**Kick-off: morning health check robot for kindergartens**

Kindergartens check every child at the door: temperature, mouth, hands, height and weight. With one teacher and a queue this is slow, and the records are patchy. We want a standing robot that a three-year-old will walk up to, and that makes these checks and keeps the record. We are a small specialist maker and sell through dealers, who calibrate and repair with ordinary hand tools. Plan on 300 a year.

**Task**
- Children are 900 to 1,300 mm tall and sign in with a 13.56 MHz card.
- Forehead temperature to 0.3 K without touching, height to 10 mm, weight, and pictures of the mouth and both palms.
- 15 seconds a child, with spoken and written guidance.
- A 300 ml disinfectant bottle, 62 mm in diameter, within the child's reach.

**Use and abuse**
- An adult (1,000 N) may stand where the child stands, or step between child and machine (750 N).
- A hand may lean on the top with 150 N, and a child may hang on the bottle's holder with 100 N.
- A 100 N pull, 1 m up and from any side, should not tip it.
- No child's finger (probe 18 of IEC 61032, 8.6 mm) may reach powered moving parts.
- One person moves it and parks it on a level floor. Floors are mopped, and surfaces are wiped with disinfectant daily.

**Limits**
- 600 mm wide, 1.1 m deep with the cord plugged in, 40 kg.
- 220 V, 58 W at most; IEC 60320 C13 cord with a GB 1002 plug; RJ45 network.
- Works cost 1,700 euros, with tooling recovered from the first 600 robots.

**Design reasoning**

The hard numbers are the children's 400 mm spread in height, the 8.6 mm finger and the 100 N pull. I start with the forehead, because it fixes where the child stands and what moves.

**Reading a forehead through a gap too narrow for a finger**

An infrared thermometer with a 5 degree view sees a spot of about 33 mm at 320 mm (2 × 320 × tan 2.5° plus its 5.5 mm opening). That fits a small forehead. Fixed at mid-height and tilted, it would need 32 degrees either way (200 / 320) and would see the shortest and tallest children at a slant. So it rides up and down behind the chest, with the mouth camera and a lamp.

It looks up at 14 degrees, which is 80 mm over 320 mm. With the carriage at 850 mm it starts 18 mm lower and meets the forehead at 912 mm; at 1,250 mm it meets it at 1,312 mm. The child's crown is at 963 or 1,363 mm, as the mat is 63 mm above the floor. The aim therefore stays about 50 mm below the crown, and the travel is 400 mm.

Nothing may stand in front of the thermometer, since a plastic pane stops its infrared. I give the chest an opaque 3 mm polycarbonate stripe that slides 17 mm aside. Behind it a folded aluminium post has an open slot, 7 mm wide and 452 mm long. The finger doesn't enter, and the beam, about 6 mm wide there, has half a millimetre on each side. A switch tells the controller that the stripe is open before any reading counts.

For the drive I compare a screw with a belt. A screw of 8 mm lead needs 1,500 rpm for 200 mm/s, where a small stepper is weak and noisy. A 20-tooth GT2 pulley moves 40 mm a turn, so 300 rpm is enough, and the full travel takes 2 s. The moving parts weigh under half a kilogram, or 5 N; with seals, cable chain and acceleration I allow 10 N. The NEMA 17 motor gives 0.17 N m at that speed, and over a 6.37 mm radius that is more than 26 N. It needs no reducer, and its own bearings carry the pulley. The carriage runs on a 12 mm profile rail, far stronger than it needs to be, but free of play and easy to buy. There is no brake: if the mains is cut, the carriage may sink onto its rubber buffer.

**One machine on six wheels**

A separate weighing mat would be simple, but then the column stands alone. The height sensor has to hang over the child, so a visor's middle is 460 mm forward. A 150 N hand on it turns the column about its front castors with 150 × 0.33 = 50 N m, while some 26 kg of column rights it with about 31 N m. It would fall on the child. So I bolt the platform to the column and put two fixed rollers under its front end, 590 mm ahead of the column's middle. The visor's front edge is at 586 mm, just inside them.

Four bolts in vertical slots join the two. They are tightened with all six wheels on a flat floor.

The standing plate is folded 2.28 mm steel on four 50 kg load cells and touches nothing else. Four shoulder screws hang free, with 1 mm under the pan, and catch the plate if a foot lands on its rim. Two steel channels behind it carry the cover where an adult steps.

**A steel spine with thin skins**

A load-bearing cabinet would suit neither the friendly shape nor the budget. I stand a 60 × 40 × 2 mm steel tube on a 4.76 mm base plate and hang the lift, the screen's chassis and the rear skins of torso and head on it with folded aluminium brackets. The skins then carry little.

The cost aim settles how the skins are made. An injection mould for half a torso might cost 40,000 euros, or 67 euros a robot over 600, before any plastic. Vacuum-forming tools cost a small fraction of that, so every large skin is 3 mm formed ABS; base, torso and head are split front and rear. Forming asks for 3 degrees of draft, generous rounds, and openings that a router cuts afterwards. Only small parts, such as the ears, load-cell seats and bonded posts, are moulded. Sheet metal is laser-cut and folded, without tools of its own. Odd shapes in small numbers, such as the sensor pod and the guide of the stripe, are sintered PA12. The vanes for the optical switches are PA12 with carbon black, because white or dyed nylon lets infrared through.

The visor's stalk is flat tube, 90 × 15 × 1.5 mm, so that it passes close over the head. With the hand at the visor's very front edge it sees 150 N × 588 mm = 88 N m. On a section modulus of about 1,660 mm³ that is 53 MPa, and about 70 MPa in the post across its screwdriver holes. A thick plate inside the post spreads the pull of the screws.

The tallest child leaves 178 mm under the visor. The ultrasonic sensor therefore has a separate sender and receiver, and reads from 20 mm.

Hands go into a lit bay about 0.7 m above the floor. A wide camera in its roof tilts 30 degrees forward to see the dish out to its front edge. A second wide camera above the screen looks down at the face.

**Mains in a drawer, leads that can't be swapped harmfully**

Inlet, fuse and switch sit in the service door, and the 12 V supply on its folded sled, all under a steel hood. This earthed box draws out after four screws. At 12 V, computer and screen take 1.5 A, the lamps 0.3 A, the controller's 5 V side about 0.2 A and the motor at most 2 A (1 A a phase). That is 4 A or 48 W, which is 58 W from the wall at a supply efficiency of 0.83.

Leads climb the back of the mast in combs. The moving pair runs in a drag chain of 28 mm radius, eight times the thicker lead. At the controller, no plug of the same series and number of ways serves both 12 V and 5 V, so a dealer can't put 12 V on a sensor.

Assembly goes upward: base and mast, front skin, platform, rear skin, drawer, shelf, bay roof. The lift is built and tensioned on the bench and goes on with four screws. Chest, visor and head follow. To clean the rail, the dealer takes off the torso's rear skin and then frees the chest with four screws and one plug from behind.

**Check against the brief**

- **Size:** met. It is 530 mm wide (of 600) with the brake pedals turned fully outward, and about 985 mm deep (of 1,100) with the cord in and bending down behind it.
- **Mass:** met by estimate, about 32 kg of 40; to be weighed.
- **Power:** 58 W by the sum above, which is the whole limit. So the controller has to switch the four lamps off while the lift runs, for 44.4 / 0.83 = 53.5 W; the supply's efficiency is to be measured.
- **Temperature, height, weight, pictures, 15 seconds:** to be tested. The thermometer alone is good to 0.2 K. The slot leaves it little room, so the window frame must be centred, and the calibration done at both ends of the travel.
- **Fingers:** met, 7 mm against 8.6 mm.
- **Adult on the plate:** met by estimate at the rollers, not shown at the plate's edge. In the middle each roller takes about 435 N, the platform's own weight included, but over a front corner one roller takes about 1,040 N. Small rollers are the price of a 63 mm step, and with a polyurethane tread one of this size carries only 490 N, so both wheels are turned from solid acetal. With a stiffness of 3,200 MPa, the 12 mm flat of the tread sees √(1,040 × 3,200 / (π × 12 × 15)) = 77 MPa on a hard floor; acetal starts to yield in such a contact at about 1.67 × 65 = 109 MPa. On the 8 mm sleeve it sees 1,040 / (8 × 17.4) = 7.5 MPa. The load cell at that corner is overloaded too, but its seat stops it after 0.5 mm; whether that saves the cell is to be tested. A foot 100 mm wide on the plate's edge, midway between two cells, gives 1,000 × (208 / 4 − 100 / 8) = 39,500 N mm. On some 190 mm³ that is 208 MPa, too near the yield of 235 MPa for a rough sum, so a deeper skirt has to be worked out. The edge is then to be tested, and so is the mark that the hard wheels leave in a soft floor.
- **750 N behind the plate:** met over the front channel, which sees 750 × 316 / 4 / 900 mm³ = 66 MPa against 140 MPa for DC01; the pan, with one side taking it all, sees about 115 of 235 MPa. Between the channels, a heel on a 100 mm strip of cover gives 750 × 63 / 8 / 150 mm³ = 39 MPa, about where ABS yields. A steel plate, not in the model yet, has to bridge these 63 mm, and is to be tested.
- **150 N on top:** met in the middle of the visor. At its front edge the plate inside reaches about 145 MPa, near the yield of soft DC01 sheet, so this plate is of S235 like the stalk, which leaves a margin of 235 / 145 = 1.6; to be tested.
- **100 N on the bottle holder:** about 111 MPa by estimate, against a yield of 193 MPa; to be tested.
- **Tipping at 100 N m:** met forward, with 314 N × 0.50 m = 157 N m. Missed backward (66 N m) and sideways (53 N m, or about 60 once an outrigger of the base plate touches the floor). Using the full 600 mm would add only some 11 N m, and even then enough ballast would take it to about 50 kg. It has to stand at a wall, under a teacher's eye, but neither stops it falling sideways onto a child. So the mast needs a catch, and each parking place a wall bracket, that hold it backward and sideways against the 100 N and open by hand; their strength is to be worked out. While it is rolled from one place to another the miss remains, so no child may be near then. Whether the buyer agrees to this rule and to the brackets is still to be asked. The model below has neither this catch with its bracket, nor the standing plate's deeper skirt, nor the steel plate between the channels, nor the lower bottle holder that the list asks for further on, and all four hold up its release.
- **Moving and parking:** met, with four swivel castors and pedal locks on the rear pair.
- **Bottle:** to be tested with the smallest children. Its pump is about 870 mm up and 450 mm ahead of the standing plate's middle, so they have to step forward. That is also eye height for a 900 mm child on the platform, so the holder has to come down until the spray leaves below the chin; how far, how it then clears the shelf and is screwed on, and what that does to its stress, are to be worked out.
- **Card, guidance, mains, network:** met, with a 13.56 MHz reader, a touch screen and two loudspeakers, a C14 inlet for the C13 cord with its GB 1002 plug, and an RJ45 socket.
- **Mopping and wiping:** to be tested. The stripe has to be shut first, as its slot is open to the sensors.
- **Repair with hand tools:** met for drawer, lift and rear skins, which are screwed on. Bonded assemblies such as the shelf are replaced whole.
- **Cost:** not costed. Formed skins, folded sheet and bought lift parts serve it, but parts, labour and a 600th of the tooling have to be added up against 1,700 euros before release.

design.py (build123d, millimetres) builds the pieces and their assembly, and ends with product, the parts list, where each made piece names the folder of its shop programs. Its other words: bodies: what moves as one, the first standing still; joins: how the copies of a body hold; joints: a tree, each at 0 in the pose drawn; holds_by: the pair that keeps a setting, or hand, or load; stops: copies that meet at the end of a range; couples: gears, screws, belts and cables; followers: pushed along until they touch; cables: drawn only; order: each copy with the way it comes from, and how far; show: about six seconds of the product at work; carries: the load of its use; yearly: how many are made in a year; spec: the ratings, loads, sizes and flows of such a product; drives: what moves each axis; tools: tool points with their payload. Part 1 of 5:

FILE: design.py
"""Kindergarten morning health check robot: a column on castors with a sensor lift in its chest, a hand bay and a weighing platform."""

import math
from functools import cache

from build123d import *


# ---------------------------------------------------------------- the skin
WALL = 3  # formed ABS shells
RUN_OUT = 8  # the formed surface runs this far past a trim line
SEAM = 0.2  # each half stops this far short of the parting
FORMED = 0.1  # left beside a formed wall, which comes out a little full
DRAFT = 3
LEAN = math.tan(math.radians(DRAFT))

# Base tiers, from the floor up: height at the side, half width, depth, fullness, dip at the front, blend. The back repeats the front
BASE_FOOT, WAIST_Z = 15, 620
BELLY = [(200, 178, 205, 0.62, 0, 0), (380, 180, 204, 0.62, 0, 150), (560, 142, 152, 0.66, 0, 60), (WAIST_Z + 20, 132, 128, 0.68, 0, 0)]
SKIRT = [(-5, 203, 265, 0.97, 0, 0), (200, 203, 258, 0.88, 40, 120), (399, 197, 246, 0.72, 131, 11), (408, 160, 176, 0.62, 58, 10), (430, 120, 120, 0.6, 0, 0)]
HIPS = [(-5, 256, 250, 0.86, 0, 0), (190, 255, 232, 0.84, 10, 110), (332, 229, 172, 0.8, 42, 26), (338, 180, 120, 0.7, 22, 10), (350, 130, 80, 0.7, 0, 0)]
NOTCH_W, NOTCH_H = 364, 63  # for the platform
ARCH_X, ARCH_Y, ARCH_H = 130, 90, 105  # both rear corners are open from here outward, so that a shoe reaches the pedals from behind and from the side
PAD_Z, PAD_Y = 165, 270  # flat for the service door
PAD = [(205, 128, 101, 30, 30, 0), (PAD_Y, 120, 96, 24, 24, 9), (PAD_Y, 108, 84, 13, 13, 0)]
TRIM_T, TRIM_GAP, TRIM_BACK = 1.5, 0.1, 64  # waist trim: thickness, bond line, where it ends before the parting
TRIM_ARCH = [(-165, 476), (-140, 483), (-75, 525), (0, 549), (75, 525), (140, 483), (165, 476)]

# Shelf rings: height, half width, half length, corner across, corner along, blend
SHELF_Y, SHELF_SEAM, TRAY_Z, RIM_Z = -42, 676.5, 693, 713
BOWL = [(SHELF_SEAM + RUN_OUT, 180, 184, 82, 82, 0), (646, 178, 182, 80, 80, 20), (WAIST_Z + FORMED, 152, 160, 60, 60, 14), (WAIST_Z + FORMED, 136, 144, 46, 46, 0)]
TRAY_HALF, TRAY_RAMP, TRAY_BACK = 98, 34, 128  # the dish for the hands: half its floor, its slope, its far end
TRAY = [(SHELF_SEAM - RUN_OUT, 180.5, 184.5, 82, 82, 0, 0), (TRAY_Z, 178.5, 182.5, 80.5, 80.5, 1, 11), (TRAY_Z, 155, 169, 57, 60, 1, 0),  # the sixth size: the share of the rim's rise
        (TRAY_Z, TRAY_HALF + TRAY_RAMP, TRAY_BACK + TRAY_RAMP, TRAY_RAMP, TRAY_RAMP, 1, 0), (TRAY_Z, TRAY_HALF + TRAY_RAMP / 2, TRAY_BACK + TRAY_RAMP / 2, 19, 19, 1, 0), (TRAY_Z, TRAY_HALF, TRAY_BACK, 5, 5, 1, 0)]

# Torso rings: depth from the parting, half width, top, corner across, corner down, blend
TORSO_Z, TORSO_TOP, CHEST_Y, BACK_Y = 811, 1305, 140, 138
TORSO_HALF = 176.5
SIDE = [(-RUN_OUT, TORSO_HALF + RUN_OUT * LEAN, TORSO_TOP, 52, 42, 0), (105, TORSO_HALF - 105 * LEAN, TORSO_TOP - 6, 56, 36, 58)]
CHEST = [*SIDE, (128, 88, TORSO_TOP - 7.5, 18, 22, 7), (CHEST_Y, 80, TORSO_TOP - 8.5, 16, 18, 7), (CHEST_Y, 68, TORSO_TOP - 17, 8, 8, 0)]
BACK = [*SIDE, (BACK_Y, 120, TORSO_TOP - 22, 40, 30, 28), (BACK_Y, 80, TORSO_TOP - 55, 16, 16, 0)]
STRIPE_W, STRIPE_TOP = 102, 1282
ARM_Z, ARM_Y, ARM_GAP = 1056, -22, 2.5
ARM_NARROW, ARM_SLOPE = 0.24, 0.38  # an arm is this much narrower and thinner at the hand, and wider and thicker at the shoulder
ARM = [(-RUN_OUT, 45, 208, 40, 50, 0), (23, 42, 205, 37, 47, 17), (23, 22, 185, 17, 27, 0)]

# Head rings: depth from the parting, half width, half height, blend
HEAD_Z, FACE_Y, NAPE_Y, HEAD_FULL = 1434, 102, 138, 0.68
FACE_A, FACE_B = 141, 102
HEAD_FRONT = [(-RUN_OUT, 166, 119, 0), (70, 162, 115, 22), (FACE_Y, 156, 113, 7.5), (FACE_Y, 146, 105.5, 0)]
HEAD_BACK = [(-RUN_OUT, 166, 119, 0), (90, 161, 114, 62), (NAPE_Y, 115, 78, 36), (NAPE_Y, 74, 42, 0)]
EAR_D, EAR_X = 100, 171
NECK_D = 124

# Cap rings: height above its rim, half width, half length, blend
CROWN_T = 3.04  # the plate inside the cap, 11 gauge
CAP_Y, CAP_Z, CAP_H = -460, 1553, 20 + CROWN_T
CAP = [(-RUN_OUT, 110, 126, 0), (11, 109, 125, 8), (CAP_H, 82, 98, 16), (CAP_H, 60, 76, 0)]
GLOW_H, GLOW_T = 15 - CROWN_T, 2
GLOW = [(-RUN_OUT, 106, 122, 0), (2, 104, 120, 6), (GLOW_H, 58, 76, 18), (GLOW_H, 34, 50, 0)]

# Platform
STEP_W, STEP_FRONT, STEP_BACK, STEP_FOOT, STEP_TOP = 361, -631, -215, 10, 58
STEP_CORNER, STEP_EDGE = 12, 7

# ---------------------------------------------------------------- bought units
# Miniature profile rail 12 with its block
RAIL_L = 450  # rail length; cut to order
RAIL_WR = 12  # rail width
RAIL_HR = 8  # rail height
RAIL_WAIST = 10  # rail width between the ball tracks
RAIL_PITCH = 25  # rail holes' pitch
RAIL_END = 5  # least distance from a rail hole to the rail's end
RAIL_HOLE = 3.5  # rail's screw hole
RAIL_HEAD = 6  # counterbore diameter
RAIL_SINK = 4.5  # counterbore depth
RAIL_H = 13  # height from the rail's underside to the carriage's top
RAIL_GAP = 3  # carriage's height above the rail's underside
RAIL_W = 27  # carriage width
RAIL_BODY = 27  # carriage width below the flange; W where it has none
RAIL_FLANGE = 4  # flange thickness
RAIL_LC = 34.7  # carriage length over its end caps
RAIL_LB = 21.7  # length of its steel block
RAIL_BX = 15  # carriage holes' pitch along the rail
RAIL_BY = 20  # carriage holes' pitch across
RAIL_TH = 3  # carriage holes' thread
RAIL_DEEP = 3.5  # carriage holes' thread depth

# NEMA 17 stepper motor
MOTOR_S = 42.3  # side of the square flange
MOTOR_L = 48  # body length behind the flange's face
MOTOR_P = 31  # pitch of the four screw holes
MOTOR_HOLE = 3  # screw hole: thread's diameter (NEMA 8 to 17, tapped) or through hole (23, 34)
MOTOR_DEEP = 4.5  # depth of the screw hole
MOTOR_PILOT = 22  # centring boss's diameter
MOTOR_PH = 2  # centring boss's height
MOTOR_D = 5  # shaft diameter
MOTOR_SL = 24  # shaft's length from the flange's face
MOTOR_FLAT = 4.5  # from the flat, or the keyway's floor, to the shaft's far side; equal to D if round
MOTOR_CUT = 5  # width of the flat or keyway
MOTOR_CL = 15  # length of the flat or keyway from the shaft's end
MOTOR_FRONT = 8  # front end cap's thickness
MOTOR_REAR = 9  # rear end cap's thickness
MOTOR_CH = 4.5  # chamfer of the four corners
MOTOR_WIRE = 1.2  # lead's outer diameter

# GT2 belt
BELT_PITCH = 2  # tooth pitch
BELT_W = 6  # belt width
BELT_TEETH = 468  # teeth in the whole loop
BELT_BACK = 0.376  # back of the belt, outside the pitch line
BELT_PLD = 0.254  # land between the teeth, inside the pitch line
BELT_TOOTH = [[0.216, 0.706], [0.481, 0.471], [0.68, 0]]  # half a tooth's outline: along the belt from its middle, depth below the land
BELT_N1 = 20  # teeth of pulley 1
BELT_N2 = 20  # teeth of pulley 2
BELT_C = 448  # distance between the pulleys' axes

# GT2 pulley
PULLEY_TEETH = 20  # teeth
PULLEY_OD = 12.22  # diameter over the teeth
PULLEY_DEPTH = 0.75  # groove depth
PULLEY_TOP = 1.3  # groove width at the mouth
PULLEY_BOT = 1.12  # groove width at the bottom
PULLEY_ROUND = 0.5  # groove corner radius
PULLEY_FACE = 7  # width between the flanges
PULLEY_FD = 16  # flange diameter
PULLEY_FT = 1  # flange thickness
PULLEY_HUB = 16  # hub diameter
PULLEY_HUBL = 7  # hub length
PULLEY_L = 16  # length overall
PULLEY_BORE = 5  # bore, H8
PULLEY_SCREW = 3  # set screw thread
PULLEY_SCREWL = 5  # set screw length
PULLEY_SOCKET = 1.5  # hexagon key across flats

# Stem castor 50, M10
CASTOR_D = 50  # wheel diameter
CASTOR_W = 18  # tread width
CASTOR_H = 70  # height from the floor to the head's top
CASTOR_OFF = 22  # axle's distance from the swivel axis
CASTOR_HEAD = 36  # swivel head diameter
CASTOR_CUP = 4  # height of the head's fixed cup
CASTOR_T = 2  # sheet thickness of the fork
CASTOR_KING = 12  # diameter of the king pin
CASTOR_STEM = 10  # stem diameter
CASTOR_STEML = 15  # stem length above the head
CASTOR_HUB = 22  # room between the fork's legs, the hub's length
CASTOR_AXLE = 6  # axle diameter
CASTOR_REACH = 59.0  # farthest reach behind the swivel axis: the wheel or the pedal

# Enclosed supply 12 V 100 W
SUPPLY_L = 129  # length
SUPPLY_W = 97  # width
SUPPLY_H = 30  # height
SUPPLY_HOLES = [[-52.5, -38.5], [-52.5, 38.5], [52.5, -38.5], [52.5, 38.5]]  # threaded holes in the base, x and y
SUPPLY_THREAD = 3  # their thread
SUPPLY_SCREW_IN = 4  # how deep a screw may enter the base
SUPPLY_ENDS = 7  # screw terminals
SUPPLY_PITCH = 9.5  # terminals, centre to centre
SUPPLY_STEP = 17  # length of the terminals' end
SUPPLY_VENTS = [12, 10]  # ventilation holes along and across
SUPPLY_VENT_X = -8.5  # middle of the ventilation holes

# IEC 60320 C14 inlet with switch and fuse
INLET_W = 50  # overall width
INLET_H = 51.5  # overall height
INLET_CORE = 31  # width of the flange without its screw lugs
INLET_T = 3  # flange thickness
INLET_CUT_W = 27.5  # cut-out width
INLET_CUT_H = 47.5  # cut-out height
INLET_CUT_R = 2  # largest corner radius of the cut-out
INLET_SCREWS = [-20, 20]  # screws from the middle, along x; none if it snaps in
INLET_SCREW = 3.4  # screw hole, countersunk for M3
INLET_INLET_Y = -13.5  # middle of the inlet from the middle of the cut-out
INLET_FUSE_Y = [0.3]  # middle of the fuse drawer; none without a fuse
INLET_SWITCH_Y = 14  # middle of the switch
INLET_TILT = 9  # the rocker's tilt to either side
INLET_BEHIND = 24  # depth of the body behind the panel's outside
INLET_TAB = 4.8  # tab width, 0.8 thick
INLET_TAB_L = 8  # tab length

# Loudspeaker 40
SPEAKER_W = 40  # frame's width, both ways
SPEAKER_DEEP = 18  # depth behind the flange
SPEAKER_CUT = 37  # cut-out
SPEAKER_PITCH = 33  # between the screw holes, both ways
SPEAKER_HOLE = 3.2  # screw hole
SPEAKER_TRAY = 8  # basket depth
SPEAKER_MAG = 30  # magnet diameter
SPEAKER_MAG_T = 6  # magnet thickness
SPEAKER_MAG_ID = 14  # magnet's hole
SPEAKER_PLATE = 2  # thickness of each steel plate at the magnet

# Roller 30 x 16 on a sleeve
ROLLER_D = 30  # wheel diameter
ROLLER_W = 16  # tread width
ROLLER_SLEEVE = 8  # sleeve diameter
ROLLER_HUB = 18  # sleeve length, the room between the cheeks
ROLLER_AXLE = 6  # axle bolt

# Serrated flange nut M10, DIN 6923
FLANGE_D = 10  # thread, major diameter
FLANGE_S = 15  # across flats
FLANGE_M = 10  # height with the flange
FLANGE_DC = 21.8  # flange diameter
FLANGE_EDGE = 1.5  # flange thickness at its edge

# Ball plunger M4 x 9
BALL_PLUNGER_D = 4  # thread, M
BALL_PLUNGER_L = 9  # body length, without the nose
BALL_PLUNGER_NOSE = 2.5  # ball diameter
BALL_PLUNGER_S = 0.8  # stroke; the nose stands out as far
BALL_PLUNGER_SLOT = 0.6  # screwdriver slot's width; 0 with a hexagon socket
BALL_PLUNGER_HEX = 0  # hexagon socket across flats; 0 with a slot
BALL_PLUNGER_DEEP = 0.7  # depth of the slot or socket

# Cable tie 2.5
TIE_W = 2.5  # strap width
TIE_T = 1  # strap thickness
TIE_HEAD = (5, 4.7, 3.6)  # head: along the strap, across it, outward

# Plugs at the computer: nose and grip, each as width, height, length
USB_PLUG = ((12, 4.5, 12), (16, 8, 28))  # USB-A
NETWORK_PLUG = ((11.7, 8, 13), (15, 12, 28))  # RJ45 with its boot
HEAD_PLUG = ((6.9, 7.4, 7), (7.5, 8.3, 11))  # four ways at 3 mm pitch

# Hexagon standoffs M3 and M4
PILLAR_PITCH = {3: 0.5, 4: 0.7}  # thread pitch
PILLAR_L = 8  # length of the shortest hexagon, the height that it gives
PILLAR_STUD = 6  # stud length
PILLAR_AF = {3: 5.5, 4: 7}  # width across flats
PILLAR_DEPTH = {3: 6, 4: 8}  # female thread depth

# Shoulder screw 5 x 10, M4
HOLD_D = 5  # shoulder diameter, h8
HOLD_L = 10  # shoulder length
HOLD_M = 4  # thread, major diameter
HOLD_B = 8  # thread length below the shoulder, neck included
HOLD_NECK = 3  # neck diameter between thread and shoulder
HOLD_NECKW = 2  # neck length, without thread
HOLD_HEAD = 9  # head diameter
HOLD_K = 4  # head height
HOLD_HEX = 2.5  # hexagon socket, across flats

# Ring terminal M4
LUG_HOLE = 4.3  # hole in the ring
LUG_B = 8  # ring's outer diameter
LUG_T = 0.75  # ring thickness
LUG_F = 7  # from the stud's axis to the sleeve
LUG_H = 10  # sleeve length
LUG_BARREL = 3.3  # barrel's outer diameter; its bore is BARREL - 2 T
LUG_BARRELL = 4.8  # barrel length
LUG_SLEEVE = 4.3  # sleeve diameter before crimping

# Grommet 25 x 19
GROMMET_HOLE = 25  # hole in the panel
GROMMET_T = 2  # panel thickness
GROMMET_BORE = 19  # bore, for the cable
GROMMET_OD = 31  # flange diameter
GROMMET_F = 2  # flange thickness, each side
GROMMET_H = 6  # height over all
GROMMET_SKIN = 0  # skin that closes the bore at the outer face, 0 if open

# ---------------------------------------------------------------- the frame and what the shells hide
# Sheet and plate are of stock gauges.
CLEAR = {3: 3.4, 4: 4.5, 5: 5.5, 6: 6.6, 8: 9, 10: 10.5}  # clearance holes
CLINCH = {3: 4.2, 4: 5.4, 6: 8.7}  # holes for self-clinching nuts
STANDOFF = {3: CLINCH[3], 4: 7.1}  # holes for self-clinching standoffs
INSERT_D, INSERT_L, BOSS_D = 5, 6, 10  # heat-set inserts M4 of the slim kind, for a 5 hole; drawn at the root of their knurl, which is 5.6 across
SLIGHT, EASY = 0.6, 1  # drafts of moulded pieces
SHORT_BUSH, LONG_BUSH, BUSH_BARB = (9.5, 7), (22.2, 17.5), 0.4  # nylon snap bushes: hole, bore; the long one passes a lead with its plug on
BOND = 0.15  # bond line under a block
PCB, WASHER_T, LARGE_WASHER_T, LOCK_WASHER_T = 1.6, 0.8, 1.6, 0.9

PLATE_T, PLATE_FRONT, PLATE_BACK, PLATE_BEND = 4.76, -214, 232, 6.4
PLATE_TOP = CASTOR_H + PLATE_T
FRONT_CASTOR, REAR_CASTOR = (176, -150), (205, 145)  # as far out as they can swivel: the front pair inside the skirt, the rear pair in the arches
LOBE, PLATE_WAIST, TAIL_W = 20, 280, 224  # the plate stands this far round a castor, and narrows before and behind the rear pair to leave their pedals free
OUTRIGGER_X, OUTRIGGER_Y, OUTRIGGER_W, OUTRIGGER_Z = 243, -50, 32, 6  # its sides turn down just inside the hips, and meet the floor when the column leans 4 degrees
TONGUE_W, HITCH_X, HITCH_Z = 216, 80, 42  # the platform is bolted to its front, so that both stand and tip as one
HITCH_PITCH, HITCH_FLOAT = 28, 3  # a bolt on each side of a stay, in slots: they are tightened with castors and rollers all on a flat floor
MAST_W, MAST_D, MAST_WALL, MAST_FRONT, MAST_TOP = 60, 40, 2, 10, 1520
MAST_Y, MAST_BACK = MAST_FRONT + MAST_D / 2, MAST_FRONT + MAST_D
SOLE_T, SOLE_W, SOLE_L, SOLE_BOLTS = 6.35, 136, 160, (50, 62)
MAST_Z = PLATE_TOP + SOLE_T
GUSSET_L, GUSSET_H = 50, 90
DECK_T, DECK_W, DECK_L, DECK_SCREWS, LOOM_Y = 1.9, 160, 216, (40, 96), 69
MAST_SCREW_X = 15
MAST_NUTS, MAST_SINK = {4: (6, 7), 5: (7, 8)}, 0.6  # rivet nuts in the thin wall: body, length as set; their small heads lie flush in countersinks
HAT_T, HAT_H, HAT_CROWN, HAT_W, HAT_TALL, HAT_SCREW_X, HAT_BEND = 1.9, 85, 100, 144, 40, 60, 2
TORSO_HATS, FACE_HAT = (900, 1200), HEAD_Z - 49
COMBS, COMB_X, COMB_LIFT = (300, 540, 800, 1120), (-20, -10, 10, 20), 7
SKIRT_T, SKIRT_SCREWS, BLOCK_H, WAIST_BOSS = 8, (70, -182), 24, 9
POST_FLANGE, SPINE_W = 22, 22
STRIP_Z, STRIP_H, STRIP_LAP = 180, 100, 14
PANEL_T, PANEL_W, PANEL_TOP, PANEL_FOOT, PANEL_SCREWS = 1.52, 208, 246, 52, (90, 223)
PLUG_AT = (-330, 300)  # the cord lies on the floor behind the base
HATCH_W, HATCH_H, HATCH_Z = 172, 144, 160

# Mains drawer: the service door's foot is bent into a sled, which carries the supply under a steel hood
DOOR_T, DOOR_BEND, DOOR_W, DOOR_H, DOOR_SCREWS = 1.21, 1.5, 204, 164, (95, 62)
SLED_W, SLED_Z, SLED_FRONT = 166, 93, 101
SLED_TOP = SLED_Z + DOOR_T
SUPPLY_AT, EARTH_AT = (15, 169.5), (20, 235)
INLET_AT, NETWORK_AT, NETWORK_SCREW = (-54, 123), (35, 185), 14
HOOD_H, HOOD_FRONT, HOOD_SCREW_X, HOOD_WAY = 58, 114, 55, -66
HOOD_SCREW_Y, HOOD_SCREW_Z, TERMINAL_Z = HOOD_FRONT - 7.5, SLED_TOP + HOOD_H + 8, SUPPLY_H - 11.5

# Platform
PAN_T, PAN_Z, PAN_W, PAN_FRONT, PAN_BEND = 2.28, 22, 336, -624, 2.5
PAN_TOP, PAN_BACK = PAN_Z + PAN_T, PLATE_FRONT
TREAD_W, TREAD_L, TREAD_Y, TREAD_TOP, TREAD_SKIRT, TREAD_GAP, MAT_T = 256, 180, -528, 61, 17, 2, 2
CELL, CELL_H, CELL_FRAME, CELLS, CELL_GIVE = 34, 8, 2.5, (104, 66), 0.5
CELL_Z = TREAD_TOP - PAN_T - CELL_H
SEAT, SEAT_SCREW = 40, 9
HOLDS, HOLD_POST = (70, 70), 30  # four shoulder screws hang free in the pan, their heads 1 under it: they keep the plate down and take no weight
ROLLERS, CHEEK_L, CHEEK_LAP, CHEEK_H, STAY_T = (143, -590), 32, 8, 8, 3.04  # two fixed rollers carry the platform's front end
STEP_POSTS = (150, 91, -427)
BEARER_T, BEARER_W, BEARER_L, BEARERS, BEARER_TOP = 1.9, 56, 316, (-396, -277), STEP_TOP - WALL
TOE_T, TOE_W, TOE_L, TOE_Y = 1.52, 202, 62, -401
LEVEL_D, LEVEL_Y = 28, -319
SCALE_BOARD, SCALE_HOLES = (70, 50), (30, 20)
SCALE_PLUGS = {"front left": (-18, -18), "front right": (18, -18), "rear right": (18, 18), "rear left": (-18, 18), "out": (0, 18)}

# Lift: x across, y up from LIFT_Z, z forward from the back of the rail plate
LIFT_Z, LIFT_TRAVEL, EYE_Z = 1050, 400, 1030
LIFT_Y = MAST_FRONT - HAT_H
BED_T, BED_W, BED_FOOT, BED_TOP = 4.76, 200, -235, 240
BELT_X, MOTOR_Y, BELT_LIFT = 32, -214, 5.5
IDLER_Y, IDLER_W, IDLER_D, IDLER_HUB = MOTOR_Y + BELT_C, 8.6, 18, 6.4  # two MR105 bearings; the hub is their inner rings
SPACER_D, SPACER_L, SPACER_BORE, SHIM_D, SHIM_T = 8, 5.5, 5.2, 7, 0.5
TENSION_W, TENSION_SCREWS = 24, (200, 216)
BUFFER_X, BUFFER_D, BUFFER_H, STRIKER = -23, 15, 10, 10
BUFFER_Y = LIFT_TRAVEL / 2 + STRIKER + BUFFER_D / 2
OVERRUN = 5  # from where a switch trips to its buffer
SWITCH_X, SWITCH_Y, SWITCH_SCREWS, SWITCH_WAY, VANE_T = -38, LIFT_TRAVEL / 2 + STRIKER - OVERRUN, (11, 17), 12, 1.2
CHAIN_AT, CHAIN_R, CHAIN_D, CHAIN_WAY = (-10, 10, 10), 28, 9, (-67, 42)  # the middle of the moving end link, from the carriage plate's face: the chain hangs in front of all that stands on the rail plate
LINK_W, LINK_L, LINK_H, LINK_ROOM, LINK_FLOOR, LINK_SCREW = 15, 16, 10, 10, 1.2, 4
LINK_TONGUE, CHAIN_LEADS, CHAIN_BLOCK, CHAIN_BLOCK_SCREW = (7, 7, 1.5), (3.5, 3), (10, 20), 6  # the leads lie side by side, and are tied to a tongue at each end
READER_AT, READER_WAY, READER_SCREW, READER_POST = (89, -5), 84, 25, 30
CONTROL_BOARD, CONTROL_HOLES = (110, 130), (48, 40)
CONTROL_PLUGS = {"power": (4, -56), "motor": (-36, -56), "scale": (-17, -56), "home": (38, -56), "bay left": (46, -26), "bay right": (-46, -26),
                 "guard": (46, -2), "pod": (44, 22), "reader": (-44, 10), "head": (-36, 56), "cap right": (-18, 56), "height": (0, 56), "cap left": (18, 56), "top": (38, 56)}
MOTOR_PLUG_PITCH = 2  # JST PH
CARRIAGE_T, CARRIAGE_H, CLAMP_Y, CLAMP_L = 3.04, 44, 9, 26
CLAMP_SCREWS, STRIKER_SCREWS = [(31.5, CLAMP_Y - 8), (31.5, CLAMP_Y + 8)], [(-28, -5), (-28, 5)]
POD_DECK, POD_T, POD_D, POD_LEG, POD_SCREWS, POD_SINK = 15, 5, 32.5, 8, [(17.5, -16), (17.5, 2)], 3  # the back of its deck and the face of its nose, from the carriage plate
MOUTH_AT, MOUTH_LAMP_RISE, MOUTH_LENS, MOUTH_LENS_L = (47, 8), 13.5, 9, 10  # lamp, camera and thermometer stand one over the other behind the slot
POD_NOSE, POD_NOSE_FOOT, POD_NOSE_FACE = 18, (-31, 20), (-28, 8.5)  # its width, and its ends from the camera: it is ramped both ways
POD_CAMERA_Z, POD_BOARD_Z = POD_DECK - 3 - PCB, POD_DECK - PCB
POD_BOARD, POD_BOARD_STEP, POD_BOARD_SCREWS = (-40, 7, -5, 14.5), (-27, 6.5), [(-23, 10.5), (3, 10.5)]  # from the lamp
POD_PLUGS = {"pod": (-33.5, 2.5), "thermometer": (-23.5, -1)}
CAMERA, CAMERA_SCREW, LENS_D, LENS_L, LENS_HOLDER = 38, 15, 14, 17, (16, 16, 4)
WIDE, WIDE_SCREW, WIDE_LENS_D, WIDE_LENS_L, WIDE_SOCKET, WIDE_WINDOW = (50, 16), 21, 10, 12, -10, 15  # the cameras for face and palms
THERMOMETER_AT, THERMOMETER_RISE, THERMOMETER_TOE = (1.7, -26, 14.5), 14, 8  # under the camera, out of the lamp's heat; it looks at the middle of a forehead 320 away, 60 above the mouth
CAN_D, CAN_L, CAN_SCREW, CAN_BOARD = 8.2, 17.2, 10, 12

# Chest window. The stripe is a closed pane and the dust guard in one: it slides aside to bare an open slot, so that nothing stands before thermometer, mouth camera and lamp.
STRIPE_T, STRIPE_LAPS, STRIPE_GAPS = 3, (3, 4, 8), (0.3, 0.4)  # laps: left, right, top; gaps: to the shell, to the posts
STRIPE_Y = WALL + STRIPE_GAPS[0] + STRIPE_T - CHEST_Y
WINDOW_Y = STRIPE_Y + STRIPE_GAPS[1]
EYE_D, EYE_GROOVE = 26, (1.587, 0.8)  # the ring in its middle: its groove is one cutter wide
GUARD_SLIDE, GUARD_TAB, GUARD_TOP, TAB_SLOT = 17, 14, 1301, 54
JAMB_X, JAMB_W, JAMB_D, JAMB_T, JAMB_BEND = MOUTH_AT[0], 25, 15, 1.52, 2  # the two posts that back the stripe
SLOT_X, SLOT_W, SLOT_L = 45.5, 7, 452  # the thermometer's beam is 6 across here; a child's finger, probe 18 of IEC 61032, is 8.6, and the nose runs 5 behind the slot's mouth
GUIDE_Z, GUIDE_Y, GUIDE_H, GUIDE_D, GUIDE_POST, GUIDE_PILLAR, NOSE_WAY = 1051.5, 231, 13, 16, (93, 21.5), 35, 4
PEG_D, PEGS, PEG_PLAY = 4, (27, 2.5), 0.3
DETENT_D, DETENT_PILOT, DETENT_GAP = 2, 1.2, 0.05  # the plunger's ball drops into a countersink of 90 degrees in the stripe's top lap, shut and open
BALL_OUT = DETENT_GAP + (DETENT_D + (1 - math.sqrt(2)) * BALL_PLUNGER_NOSE) / 2  # the seated ball stands this far out of its sleeve
GUARD_SWITCH, GUARD_VANE, GUARD_TRIP = (-27, -16, -13), (8, 8), 1.5  # a vane on the stripe cuts this switch's beam over the last of its way; no temperature is read until then
GUARD_LUG = 5.5  # the switch's lug; the chain's moving end passes behind it and its screws at the top of the lift

# Bay
LINER_T, LINER_HALF, LINER_WING, LINER_BEND, LINER_SCREW_Z = 3, 172, -58, 20, 818
ROOF_T, ROOF_BEND, ROOF_Z, ROOF_W, ROOF_FRONT, ROOF_SCREW_Z = 1.52, 2, 826, 320, -70, 850
DIFFUSER_T, DIFFUSER_POST, DIFFUSER_SCREWS = 2, 14, [(-68, -58), (68, -58), (-150, -10), (150, -10)]
LAMP_BOARD, LAMP_SCREW, BAY_LAMPS, BAY_WAYS = (70, 24), 30, (112, -36), (112, -12)
PALM_X, PALM_ROOT, PALM_TILT, PALM_OUT, PALM_POST, PALM_WINDOW_Y = -24, -30, 30, 14, 14, -56  # it looks forward and down over the whole dish
BOTTLE_AT, BOTTLE_D, BOTTLE_Z, BOTTLE_H, HOLDER_RING = (-217, -80), 62, 673, 213, 783
HOLDER_T, HOLDER_BEND, HOLDER_W, HOLDER_RIM = 6.35, 10, 22, 8
HOLDER_Y, HOLDER_GAP, HOLDER_SCREWS = -33, 8, (722, 762)
HOLDER_FOOT = (-176.4, HOLDER_Y, 687)  # a third screw, from inside the tray's wall: the shelf takes the lever of a pull off the liner
ARM_SCREW = 120

# Head and cap
COLLAR_Z, COLLAR_H, COLLAR_SCREW_Z, COLLAR_WAYS, COLLAR_TAB, COLLAR_PLAY, EAR_RIM = 1292, 40, 1340, (43, 8), 3.5, 2, 3
FACE_T, FACE_LAP = 3, (7, 5)
SCREEN, SCREEN_CASE, SCREEN_TABS, SCREEN_POST = (222.7, 125.3), (235, 143, 6), (123, 35), 15  # 10.1 inch panel, 16:9
CHASSIS_T, CHASSIS_HALF, WING_H, WING_PAST, CHASSIS_BEND = 2.28, 146, 76, 28, 2.5
FACE_POSTS, CHASSIS_NOTCH = (60, 84), -50
CAMERA_TILT, CAMERA_ROOT, CAMERA_UP, CAMERA_POST, CAMERA_TAB = 45, 88, 8, 8, 14  # over the screen, the face camera looks down past the chest at the smallest child
LENS_Z, LENS_WINDOW, PILOT_AT, PILOT_D = 82, 20, (-17, -87), 10
COMPUTER, COMPUTER_SCREWS, SOCKET = (120, 80), (54, 34, 22), (15, 16, 13)
COMPUTER_SOCKETS = {"network": (-36, NETWORK_PLUG), "head": (-18, HEAD_PLUG), "face": (0, USB_PLUG), "palm": (18, USB_PLUG), "mouth": (36, USB_PLUG)}
LOW_POST, MID_POST = 6, 8  # self-clinching standoffs
STALK_W, STALK_H, STALK_WALL, STALK_Z, STALK_FOOT, STALK_END, STALK_SCREWS = 90, 15, 1.5, 1555, 1415, CAP_Y + 42, (1430, 1508)
DOUBLER_W, DOUBLER_L = STALK_W - 4 * STALK_WALL - 1, 106
KNEE_T, KNEE_WAY = 3.04, 30
MITRE_SET = KNEE_T / math.sqrt(2)  # each tube stops this short of the corner
STALK_ACCESS, VENT_D, SONAR_D = 11, 4, 16
CROWN_W, CROWN_L, CROWN_CORNER = 116, 156, 48
CAP_LAMP_X, CAP_LAMP_Y, CAP_SCREWS, GLOW_SCREWS, GLOW_POST = 42, -4, (28, -58), (-48, 32), 30
SONAR_Y, SONAR_POST, SONAR_SCREW = TREAD_Y - CAP_Y, 16, 22  # plumb over the middle of the standing plate
SONAR_BOARD, SONAR_X = (50, 26), 10  # sender and receiver stand side by side, so it hears a head close under the cap

FRONT = Plane(origin=(0, 0, 0), x_dir=(1, 0, 0), z_dir=(0, -1, 0))  # x to the right, y up, z toward the child
REAR = Plane(origin=(0, 0, 0), x_dir=(-1, 0, 0), z_dir=(0, 1, 0))
UNDER = Plane(origin=(0, 0, 0), x_dir=(-1, 0, 0), z_dir=(0, 0, -1))
UP, DOWN, FORE, AFT, LEFT, RIGHT = (0, 0, 1), (0, 0, -1), (0, -1, 0), (0, 1, 0), (-1, 0, 0), (1, 0, 0)
HERE, FLIP = Location(), Rot(0, 180, 0)
LOW = (Align.CENTER, Align.CENTER, Align.MIN)
HIGH = (Align.CENTER, Align.CENTER, Align.MAX)


def mix(a, b, t):
    return tuple(p + (q - p) * t for p, q in zip(a, b))


def bezier(points, t):
    while len(points) > 1:
        points = [mix(a, b, t) for a, b in zip(points, points[1:])]
    return points[0]


def blended(rows):
    """The runs of a profile through rows: straights, and a round at each inner row as long as its last size says."""
    sizes, runs = [r[:-1] for r in rows], []
    here = sizes[0]
    for k in range(1, len(rows)):
        a, b = sizes[k - 1], sizes[k]
        length = math.hypot(a[0] - b[0], max(abs(a[1] - b[1]), abs(a[2] - b[2])))
        leave, reach = (r[-1] / max(length, rows[k - 1][-1] + rows[k][-1]) for r in (rows[k - 1], rows[k]))
        begin, end = mix(a, b, leave), mix(b, a, reach)
        if leave:
            runs.append([here, mix(here, a, 0.6), mix(begin, a, 0.6), begin])
        if leave + reach < 0.999:
            runs.append([begin, end])
        here = end
    return runs


def lofted(outline, spans, rows, wall=0.0, shut=True):
    """A smooth solid through the rings outline(u, *row), u from 0 to spans, less wall all over. Both ends are flat; shut: the last one has its wall too."""
    runs = blended(rows)

    def spot(u, v):
        k = min(max(int(v), 0), len(runs) - 1)
        return Vector(outline(u, *bezier(runs[k], v - k)))

    @cache
    def skin(u, v, e=1e-7):
        return spot(u, v) - (spot(u + e, v) - spot(u - e, v)).cross(spot(u, v + e) - spot(u, v - e)).normalized() * wall if wall else spot(u, v)

    def handles(count, step=0.004):
        return [[(k, 1)] if i == 0 else [(k, 1 - 1 / 3 / step), (k + i * step, 1 / 3 / step)] for k in range(count + 1) for i in (-1, 0, 1)][1:-1]

    net = [[sum((skin(u, v) * (p * q) for u, p in across for v, q in along), Vector()) for across in handles(spans)] for along in handles(len(runs))]
    closed = (spot(0, 0) - spot(spans, 0)).length < 1e-6
    for ring in net:
        if closed:
            ring[-1] = ring[0]
        else:
            ring[0].Y = ring[-1].Y = spot(0, 0).Y
    for k, v in ((0, 0), (-1, len(runs))):
        a, b, c = (spot(spans * f, v) for f in (0, 0.3, 0.6))
        way = (b - a).cross(c - a).normalized()
        net[k] = [p - way * ((p - a).dot(way) + wall * (shut and k < 0)) for p in net[k]]
    faces = [Face.make_bezier_surface([ring[3 * i:3 * i + 4] for ring in net[3 * j:3 * j + 4]]) for j in range(len(runs)) for i in range(spans)]
    curves = lambda points: [Edge.make_bezier(*points[i:i + 4]) for i in range(0, len(points) - 1, 3)]
    chords = [[] if closed else [Edge.make_line(ring[0], ring[-1])] for ring in (net[0], net[-1])]
    faces += [Face(Wire(curves(ring) + chord)) for ring, chord in zip((net[0], net[-1]), chords)]
    if not closed:
        faces.append(Face(Wire([*curves([ring[0] for ring in net]), *curves([ring[-1] for ring in net]), *chords[0], *chords[1]])))
    return Solid(Shell(faces))


def oblong(u, a, b, ra, rb, full=0.56, parts=1):
    """A point on a rectangle 2a x 2b with corners ra x rb: each side is one span and each corner is parts spans."""
    turn, t = divmod(u % (4 * parts + 4), parts + 1)
    if turn % 2:
        a, b, ra, rb = b, a, rb, ra
    x, y = (a, (b - rb) * (2 * t - 1)) if t < 1 else bezier([(a, b - rb), (a, b - rb + full * rb), (a - ra + full * ra, b), (a - ra, b)], (t - 1) / parts)
    return [(x, y), (-y, x), (-x, -y), (y, -x)][int(turn) % 4]


def oval(u, a, b, full):
    """A point on an oval of 8 spans. full: 0.55 an ellipse, 0.9 nearly a rectangle."""
    turn, t = divmod(u % 8, 2)
    if turn % 2:
        a, b = b, a
    x, y = bezier([(a, 0), (a, full * b), (full * a, b), (0, b)], t / 2)
    return [(x, y), (-y, x), (-x, -y), (y, -x)][int(turn) % 4]


def oval_face(a, b, full):
    quarter = [(a, 0), (a, full * b), (full * a, b), (0, b)]
    return Face(Wire([Edge.make_bezier(*[(i * x, j * y) for x, y in quarter]) for i in (1, -1) for j in (1, -1)]))


def tier(u, z, a, depth, full, dip):
    """A point on the front half of a ring of the base, 6 spans from left to right, which dips toward the front like a saddle."""
    reach = depth + RUN_OUT
    x, y = bezier([(a, 0), (a - full * reach * LEAN, full * reach), (full * a, reach), (0, reach)], 1 - abs(u - 3) / 3)
    return math.copysign(x, u - 3), RUN_OUT - y, z - dip * (0.7 * math.cos(math.pi * x / 2 / a) ** 2 + 0.3 * y / reach)


def slab(x0, x1, y0, y1, z0, z1):
    return Solid.make_box(x1 - x0, y1 - y0, z1 - z0, Plane((x0, y0, z0)))


@cache
def belly_body(wall):
    return lofted(tier, 6, BELLY, wall, shut=False)


@cache
def skirt_body(wall):
    return lofted(tier, 6, SKIRT, wall, shut=False)


@cache
def hips_body(wall):
    return lofted(tier, 6, HIPS, wall, shut=False)


@cache
def base_body(wall):
    return belly_body(wall).fuse(skirt_body(wall)).fuse(hips_body(wall))


def pad_body(wall):
    return Pos(0, 0, PAD_Z) * REAR.location * lofted(lambda u, y, *ring: (*oblong(u, *ring), y), 8, PAD, wall)


@cache
def base_rear_body(wall):
    return base_body(wall).rotate(Axis.Z, 180).fuse(pad_body(wall))


@cache
def bowl_body(wall):
    return lofted(lambda u, z, *ring: (*oblong(-u, *ring), z), 8, BOWL, wall)


def dish_rise(x, y):
    t = min(math.hypot(max(abs(x) - TRAY_HALF, 0), max(y - TRAY_BACK, 0)) / TRAY_RAMP, 1)
    return (RIM_Z - TRAY_Z) * t**3 * (10 - 15 * t + 6 * t * t)


@cache
def tray_body(wall):
    def ring(u, z, a, b, ra, rb, share):
        x, y = oblong(u, a, b, ra, rb, parts=5)
        return x, y, z + share * dish_rise(x, y)

    return lofted(ring, 24, TRAY, wall)


@cache
def torso_body(front, wall):
    rows, foot = (CHEST, TORSO_Z - 70) if front else (BACK, RIM_Z - 90)
    middle = (foot + TORSO_TOP) / 2
    body = lofted(lambda u, y, a, top, ra, rb: (*oblong(u, a, top - middle, ra, rb, 0.5), y), 8, rows, wall)
    return Pos(0, 0, middle - TORSO_Z) * (FRONT if front else REAR).location * body


@cache
def arm_body(wall):
    def ring(u, h, *sizes):
        x, y = oblong(u, *sizes)
        return x * (1 + ARM_NARROW * y / ARM[0][2]), y, h * (1 + ARM_SLOPE * y / ARM[0][2])

    return lofted(ring, 8, ARM, wall)


@cache
def head_body(front, wall):
    return (FRONT if front else REAR).location * lofted(lambda u, y, a, b: (*oval(u, a, b, HEAD_FULL), y), 8, HEAD_FRONT if front else HEAD_BACK, wall)


@cache
def cap_body(wall):
    return lofted(lambda u, z, a, b: (*oval(u, a, b, 0.56), z), 8, CAP, wall)


@cache
def glow_body(wall):
    return UNDER.location * lofted(lambda u, z, a, b: (*oval(u, a, b, 0.56), z), 8, GLOW, wall)


@cache
def step_body(wall):
    """The platform's cover runs on past its open back end."""
    length = STEP_BACK - STEP_FRONT + 30
    with BuildPart() as body:
        with BuildSketch(Plane.XY.offset(STEP_FOOT - RUN_OUT)):
            with Locations((0, STEP_FRONT + length / 2)):
                RectangleRounded(STEP_W + 2 * (RUN_OUT * LEAN - wall), length + 2 * (RUN_OUT * LEAN - wall), STEP_CORNER - wall)
        extrude(amount=STEP_TOP - STEP_FOOT + RUN_OUT - wall, taper=DRAFT)
        fillet(body.edges().group_by(Axis.Z)[-1], STEP_EDGE - wall)
    return body.part


def pane(plane, w, h, r, x=0, y=0):
    """A rounded rectangle on a plane; a circle if r is half of both sides."""
    with BuildSketch(plane, mode=Mode.PRIVATE) as shape:
        with Locations((x, y)):
            if 2 * r < min(w, h):
                RectangleRounded(w, h, r)
            elif w == h:
                Circle(r)
            else:
                SlotOverall(max(w, h), min(w, h), rotation=90 * (h > w))
    return shape.sketch.face()


def disc(plane, d, x=0, y=0):
    return pane(plane, d, d, d / 2, x, y)


def shell(body, box, openings=(), holes=(), wall=WALL):
    """A formed shell: the body less its inside, trimmed to a box. openings: (name, outline, depth); holes: (place, diameter)."""
    with BuildPart() as formed:
        add(body(0))
        add(slab(*box), mode=Mode.INTERSECT)
        add(body(wall), mode=Mode.SUBTRACT)
        for _, face, depth in openings:
            extrude(face, amount=-depth, mode=Mode.SUBTRACT)
        for place, d in holes:
            with Locations(place):
                Hole(d / 2, 2 * wall)
    return formed.part


def flange(root, out, up, width, leg, t, r, angle=90):
    """A bend and its leg. root: the middle of the sheet's edge on the outside of the bend; out: the way the sheet runs; up: the way it turns."""
    a, axis = math.radians(angle), Vector(out).cross(Vector(up))
    spot = lambda radius, turn, run=0: (radius * math.sin(turn) + run * math.cos(turn), t + r - radius * math.cos(turn) + run * math.sin(turn))
    with BuildPart(mode=Mode.PRIVATE) as bent:
        with BuildSketch(Plane(root, out, axis)):
            with BuildLine():
                for radius in (r, r + t):
                    ThreePointArc(spot(radius, 0), spot(radius, a / 2), spot(radius, a))
                Line(spot(r, 0), spot(r + t, 0))
                Polyline(spot(r, a), *([spot(r, a, leg), spot(r + t, a, leg)] if leg else []), spot(r + t, a))
            make_face()
        extrude(amount=width / 2, both=True)
    return bent.part


def at(x, y, z, way=UP):
    """A place whose z points along way."""
    return Plane((x, y, z), z_dir=way).location


def pair(x, *rest):
    return [(-x, *rest), (x, *rest)]


def four(x, y, cy=0):
    return [(i * x, cy + j * y) for j in (-1, 1) for i in (-1, 1)]


def on(place, spots, z, flipped=False):
    return [place * Pos(x, y, z) * (FLIP if flipped else HERE) for x, y in spots]


def on_each(places, spots, z, flipped=False):
    return [spot for place in places for spot in on(place, spots, z, flipped)]


# ---------------------------------------------------------------- formed shells
def base_front_openings():
    return [("notch", pane(FRONT.offset(300), NOTCH_W, NOTCH_H + 10, 7, 0, NOTCH_H / 2 - 5), 130)]


def base_rear_openings():
    """Each arch is cut in two depths, so that the cutter's holder passes the pad."""
    face, steps = REAR.offset(PAD_Y + 1), (("back", ARCH_X, 106), ("side", ARCH_X + 66, PAD_Y + 1 - ARCH_Y))
    arches = [(f"pedal arch, {name}", pane(face, 90, ARCH_H + 10, 12, x, ARCH_H / 2 - 5), depth) for name, start, depth in steps for x, in pair(start + 45)]
    return [*arches, ("service hatch", pane(face, HATCH_W + 4, HATCH_H + 4, 8, 0, HATCH_Z), 8)]


def make_base_front():
    return shell(base_body, (-300, 300, -300, -SEAM, BASE_FOOT, WAIST_Z - SEAM), base_front_openings())


def make_base_rear():
    return shell(base_rear_body, (-300, 300, SEAM, 300, BASE_FOOT, WAIST_Z - SEAM), base_rear_openings(), [(at(x, PAD_Y, z, AFT), CLEAR[4]) for x, z in four(*DOOR_SCREWS, PAD_Z)])


def trim_body(wall):
    return belly_body(wall - TRIM_T - TRIM_GAP)


def trim_openings():
    with BuildSketch(FRONT.offset(220)) as arch:
        with BuildLine():
            Spline(*TRIM_ARCH)
            Polyline(TRIM_ARCH[-1], (TRIM_ARCH[-1][0], 450), (TRIM_ARCH[0][0], 450), TRIM_ARCH[0])
        make_face()
    face = arch.sketch.face()
    return [("arch", face if face.normal_at().Y < 0 else -face, 200)]


def make_waist_trim():
    return shell(trim_body, (-200, 200, -220, -TRIM_BACK, TRIM_ARCH[0][1] + 4, WAIST_Z - 0.5), trim_openings(), wall=TRIM_T)


def bowl_openings():
    return [("window over the deck", pane(UNDER.offset(1 - WAIST_Z), 108, 190, 8, 0, -9 - SHELF_Y), 6)]


def make_shelf_bowl():
    return shell(bowl_body, (-200, 200, -200, 200, WAIST_Z - 5, SHELF_SEAM - BOND), bowl_openings(), [(at(x, y - SHELF_Y, WAIST_Z), CLEAR[4]) for x, y in pair(*DECK_SCREWS)])


def tray_openings():
    return [("opening for the mast and the loom", pane(Plane.XY.offset(RIM_Z + 1), 108, 96, 8, 0, MAST_FRONT + 47 - SHELF_Y), 28)]


def make_shelf_tray():
    return shell(tray_body, (-200, 200, -200, 200, SHELF_SEAM, RIM_Z + 5), tray_openings(), [(Pos(0, -SHELF_Y, 0) * at(*HOLDER_FOOT, RIGHT), CLEAR[4])])


def neck_opening(plane):
    return ("neck", disc(plane, NECK_D + 1), 24)


def torso_openings(front):
    top = Plane.XY.offset(TORSO_TOP + 1 - TORSO_Z)
    stripe = ("stripe window", pane(FRONT.offset(CHEST_Y + 1), STRIPE_W, STRIPE_TOP - TORSO_Z + 10, 4, 0, (STRIPE_TOP - TORSO_Z - 10) / 2), 6)
    tab = ("slot for the guard's tab", pane(top, TAB_SLOT, 3.969, 2, 0, STRIPE_Y - STRIPE_T / 2), 15)
    return [stripe, neck_opening(top), tab] if front else [neck_opening(top)]


def arm_place(side):
    """On the torso's side, z outward and y up."""
    return Pos(side * (TORSO_HALF + ARM_Y * LEAN), ARM_Y, ARM_Z) * Rot(0, 0, -side * DRAFT) * Plane((0, 0, 0), (0, side, 0), (side, 0, 0)).location


def make_torso_front():
    holes = [(Pos(0, 0, -TORSO_Z) * arm_place(side) * Pos(0, y), CLEAR[4]) for side in (-1, 1) for y in (-ARM_SCREW, ARM_SCREW)]
    return shell(lambda wall: torso_body(True, wall), (-200, 200, -200, -SEAM, 0, 600), torso_openings(True), holes)

def make_torso_rear():
    holes = [(at(x, BACK_Y, z - TORSO_Z, AFT), CLEAR[4]) for level in TORSO_HATS for x, z in pair(HAT_SCREW_X, level)]
    return shell(lambda wall: torso_body(False, wall), (-200, 200, SEAM, 200, RIM_Z + 1 - TORSO_Z, 600), torso_openings(False), holes)


def make_arm_cover():
    return shell(arm_body, (-80, 80, -250, 250, 0, 50))


def head_openings(front):
    stalk = ("stalk", pane(Plane.XY.offset(120), STALK_W + 3, STALK_H + 3, 3.5, 0, MAST_FRONT - STALK_H / 2), 14)
    ears = [("ear", disc(Plane((side * (EAR_X - 4), 0, 0), (0, 0, 1), (side, 0, 0)), EAR_D + 1), 22) for side in (1, -1)]
    face = [("face window", FRONT.offset(FACE_Y + 1).location * oval_face(FACE_A, FACE_B, HEAD_FULL), 5)]
    return face * front + [neck_opening(UNDER.offset(120)), stalk, *ears]


def make_head_front():
    return shell(lambda wall: head_body(True, wall), (-200, 200, -200, -SEAM, -150, 150), head_openings(True))


def make_head_rear():
    vents = [(at(x, NAPE_Y, z, AFT), VENT_D) for z in (-36, -28, 28, 36) for x in range(-32, 33, 8)]
    return shell(lambda wall: head_body(False, wall), (-200, 200, SEAM, 200, -150, 150), head_openings(False), [(at(x, NAPE_Y, 0, AFT), CLEAR[4]) for x, in pair(HAT_SCREW_X)] + vents)


def cap_openings():
    return [("notch for the stalk", pane(Plane.XY.offset(CAP_H + 1), STALK_W + 2, 64, 4, 0, CROWN_L / 2 + 32), CAP_H + 2)]


def make_cap_top():
    return shell(cap_body, (-150, 150, -150, 150, 0, 40), cap_openings(), [(at(x, y, CAP_H), CLEAR[4]) for x, y in pair(*CAP_SCREWS)])


def make_cap_diffuser():
    return shell(glow_body, (-150, 150, -150, 150, -40, 0), holes=[*((at(x, y, -GLOW_H), SONAR_D + 1) for x, y in pair(SONAR_X, SONAR_Y)), *((at(0, y, -GLOW_H), CLEAR[3]) for y in GLOW_SCREWS)], wall=GLOW_T)


def step_openings():
    return [("window for the standing plate", pane(Plane.XY.offset(STEP_TOP + 1), TREAD_W + 2 * TREAD_GAP, TREAD_L + 2 * TREAD_GAP, 4, 0, TREAD_Y), 6)]


def make_platform_cover():
    return shell(step_body, (-200, 200, STEP_FRONT - 5, STEP_BACK, STEP_FOOT, STEP_TOP + 5), step_openings(), [(at(0, LEVEL_Y, STEP_TOP), LEVEL_D - 3)])


# ---------------------------------------------------------------- pieces cut from plastic sheet
def make_stripe():
    """Drawn shut. It hangs on the guide's two pegs, clicks in at both ends of its way, and its tab stands through the shoulder."""
    left, right = -STRIPE_W / 2 - STRIPE_LAPS[0], STRIPE_W / 2 + STRIPE_LAPS[1]
    foot, top, tip, tab = TORSO_Z - GUIDE_Z, STRIPE_TOP + STRIPE_LAPS[2] - GUIDE_Z, GUARD_TOP - GUIDE_Z, GUARD_TAB / 2
    with BuildPart() as stripe:
        with BuildSketch():
            Polygon((left, foot), (right, foot), (right, top), (tab, top), (tab, tip), (-tab, tip), (-tab, top), (left, top), align=None)
            fillet(vertices().filter_by(lambda v: v.Y < 0 or abs(v.X) < GUARD_TAB), 2.5)
            fillet(vertices().filter_by(lambda v: v.Y > 0 and abs(v.X) > GUARD_TAB), 8)
            with Locations(*[(x + GUARD_SLIDE / 2, GUIDE_Y + y) for x, y in pair(*PEGS)]):
                SlotOverall(GUARD_SLIDE + PEG_D + PEG_PLAY, PEG_D + PEG_PLAY, mode=Mode.SUBTRACT)
        extrude(amount=STRIPE_T)
        with BuildSketch(Plane.XY.offset(STRIPE_T)):
            with Locations((0, EYE_Z - GUIDE_Z)):
                Circle(EYE_D / 2)
                Circle(EYE_D / 2 - EYE_GROOVE[0], mode=Mode.SUBTRACT)
        extrude(amount=-EYE_GROOVE[1], mode=Mode.SUBTRACT)
        with Locations(*on(HERE, [(x, GUIDE_Y + PEGS[1]) for x in (0, GUARD_SLIDE)], 0, True)):
            CounterSinkHole(DETENT_PILOT / 2, DETENT_D / 2, STRIPE_T + 1, counter_sink_angle=90)
    return stripe.part


def make_face_panel():
    with BuildPart() as panel:
        with BuildSketch():
            add(oval_face(FACE_A + FACE_LAP[0], FACE_B + FACE_LAP[1], HEAD_FULL))
            RectangleRounded(SCREEN[0] + 0.8, SCREEN[1] + 0.8, 2.1, mode=Mode.SUBTRACT)
            with Locations((0, LENS_Z)):
                SlotOverall(LENS_WINDOW, WIDE_WINDOW, rotation=90, mode=Mode.SUBTRACT)
            with Locations(PILOT_AT):
                Circle(PILOT_D / 2 + 0.1, mode=Mode.SUBTRACT)
        extrude(amount=FACE_T)
    return panel.part


def make_bay_liner():
    """The bay's back wall and cheeks; its lower edge follows the dish."""
    half, back = LINER_HALF - LINER_BEND - LINER_T, MAST_FRONT
    top, rim, floor = TORSO_Z - 1 - RIM_Z, FORMED, TRAY_Z - RIM_Z
    with BuildPart() as liner:
        with BuildSketch(FRONT.offset(-back)):
            with BuildLine():
                Polyline((0, floor), (TRAY_HALF + 1, floor), (TRAY_HALF + TRAY_RAMP - 8, rim), (half, rim), (half, top), (26, top), (26, ROOF_Z - 1 - RIM_Z), (0, ROOF_Z - 1 - RIM_Z))
                mirror(about=Plane.YZ)
            make_face()
            with Locations(*pair(MAST_SCREW_X, LINER_SCREW_Z - RIM_Z)):
                Circle(CLEAR[4] / 2, mode=Mode.SUBTRACT)
        extrude(amount=LINER_T, dir=FORE)
        for side in (-1, 1):
            add(flange((side * half, back, (rim + top) / 2), (side, 0, 0), FORE, top - rim, back - LINER_BEND - LINER_T - LINER_WING, LINER_T, LINER_BEND))
        with Locations(*[at(-LINER_HALF, HOLDER_Y, z - RIM_Z, LEFT) for z in HOLDER_SCREWS]):
            Hole(CLEAR[4] / 2, 2 * LINER_T)
    return liner.part


def make_bay_diffuser():
    plan = section(torso_body(True, WALL + 1), Plane.XY.offset(2))
    front = STRIPE_Y + 1.2
    with BuildPart() as diffuser:
        with BuildSketch():
            add(Pos(0, 0, -2) * plan.face())
            with Locations((0, front)):
                Rectangle(400, MAST_FRONT - LINER_T - 1 - front, align=(Align.CENTER, Align.MIN), mode=Mode.INTERSECT)
            with Locations(*DIFFUSER_SCREWS):
                Circle(CLEAR[3] / 2, mode=Mode.SUBTRACT)
            with Locations((PALM_X, PALM_WINDOW_Y)):
                Circle(WIDE_WINDOW / 2, mode=Mode.SUBTRACT)
        extrude(amount=DIFFUSER_T, dir=UP)
    return diffuser.part


def make_skirt_block():
    """Its front edge is bonded inside the front shell; it lies on the base plate."""
    plan = section(skirt_body(WALL + BOND / 2), Plane.XY.offset(PLATE_TOP + SKIRT_T))
    with BuildPart() as block:
        with BuildSketch():
            add(Pos(0, 0, -PLATE_TOP - SKIRT_T) * plan.face())
            with Locations((0, SKIRT_SCREWS[1] + 10)):
                RectangleRounded(2 * SKIRT_SCREWS[0] + 24, 120, 10, align=(Align.CENTER, Align.MAX), mode=Mode.INTERSECT)
                RectangleRounded(2 * SKIRT_SCREWS[0] - 24, 120, 12, mode=Mode.SUBTRACT)
            with Locations(*pair(*SKIRT_SCREWS)):
                Circle(INSERT_D / 2, mode=Mode.SUBTRACT)
        extrude(amount=SKIRT_T, dir=UP)
    return block.part


def make_mat():
    with BuildPart() as mat:
        with BuildSketch():
            RectangleRounded(TREAD_W - 2 * (PAN_T + PAN_BEND), TREAD_L - 2 * (PAN_T + PAN_BEND), 5)
        extrude(amount=MAT_T)
    return mat.part


# ---------------------------------------------------------------- steel and aluminium
def make_bottle_holder():
    """A strap with a ring at its top and a floor at its foot; z = 0 is under the bottle."""
    back, y, turn = -LINER_HALF - HOLDER_GAP - BOTTLE_AT[0], HOLDER_Y - BOTTLE_AT[1], HOLDER_T + HOLDER_BEND
    top, near, far = HOLDER_RING - BOTTLE_Z + HOLDER_T / 2, y - HOLDER_W / 2, y + HOLDER_W / 2
    with BuildPart() as holder:
        add(slab(back - HOLDER_T, back, near, far, HOLDER_BEND, top - turn))
        for root, way, z, outer, inner in ((HOLDER_BEND, DOWN, -HOLDER_T, BOTTLE_D / 2 + 2, 18), (top - turn, UP, top - HOLDER_T, BOTTLE_D / 2 + HOLDER_RIM, BOTTLE_D / 2 + 0.6)):
            add(flange((back, y, root), way, LEFT, HOLDER_W, 0, HOLDER_T, HOLDER_BEND))
            with BuildSketch(Plane.XY.offset(z)):
                Circle(outer)
                Polygon((0, 0), (back - turn - 8, near), (back - turn, near), (back - turn, far), (back - turn - 14, far), (-outer * 0.7, outer * 0.7), align=None)
                Circle(inner, mode=Mode.SUBTRACT)
            extrude(amount=HOLDER_T)
        with Locations(*[at(back, y, z - BOTTLE_Z, RIGHT) for z in (HOLDER_FOOT[2], *HOLDER_SCREWS)]):
            Hole(2, HOLDER_T + 1)  # M4
    return holder.part


def hitch_bolts():
    return [(x + side * HITCH_PITCH / 2, 0) for x, in pair(HITCH_X) for side in (-1, 1)]


def castor_spots():
    return [*pair(*FRONT_CASTOR), *pair(*REAR_CASTOR)]


def make_base_plate():
    turn, (fx, fy), (rx, ry) = PLATE_T + PLATE_BEND, FRONT_CASTOR, REAR_CASTOR
    root = PLATE_FRONT + turn
    side = [(fx - 8, root + 8), (fx + LOBE, fy - 15), (fx + LOBE, 10), (PLATE_WAIST / 2, 50), (PLATE_WAIST / 2, ry - 45), (rx + LOBE, ry - 18), (rx + LOBE, ry + 18), (TAIL_W / 2, ry + 45), (TAIL_W / 2, PLATE_BACK)]
    with BuildPart() as plate:
        with BuildSketch():
            Polygon(*side, *[(-x, y) for x, y in side[::-1]], align=None)
            fillet(vertices(), 12)
            with Locations((0, root)):
                Rectangle(TONGUE_W, 20, align=(Align.CENTER, Align.MIN))
            with Locations((0, OUTRIGGER_Y)):
                Rectangle(2 * (OUTRIGGER_X - turn), OUTRIGGER_W)
            for spots, d in ((castor_spots(), CLEAR[10]), (four(*SOLE_BOLTS, MAST_Y), CLEAR[8]), (pair(*SKIRT_SCREWS), CLEAR[4]), (pair(*PANEL_SCREWS), 4)):
                with Locations(*spots):
                    Circle(d / 2, mode=Mode.SUBTRACT)
            with Locations((0, -125)):  # cooling air, and the lead from the scale
                with GridLocations(24, 1, 5, 1):
                    SlotOverall(60, 10, rotation=90, mode=Mode.SUBTRACT)
        extrude(amount=PLATE_T)
        add(flange((0, root, PLATE_T), FORE, DOWN, TONGUE_W, PLATE_TOP - turn - HITCH_Z + 16, PLATE_T, PLATE_BEND))
        for end in (-1, 1):
            add(flange((end * (OUTRIGGER_X - turn), OUTRIGGER_Y, PLATE_T), (end, 0, 0), DOWN, OUTRIGGER_W, PLATE_TOP - turn - OUTRIGGER_Z, PLATE_T, PLATE_BEND))
        fillet(plate.edges().filter_by(Axis.X).group_by(Axis.Z)[0], 8)
        with BuildSketch(Plane((0, PLATE_FRONT, HITCH_Z - CASTOR_H), RIGHT, FORE)):
            with Locations(*hitch_bolts()):
                SlotOverall(CLEAR[6] + 2 * HITCH_FLOAT, CLEAR[6], rotation=90)
        extrude(amount=-PLATE_T, mode=Mode.SUBTRACT)
    return plate.part
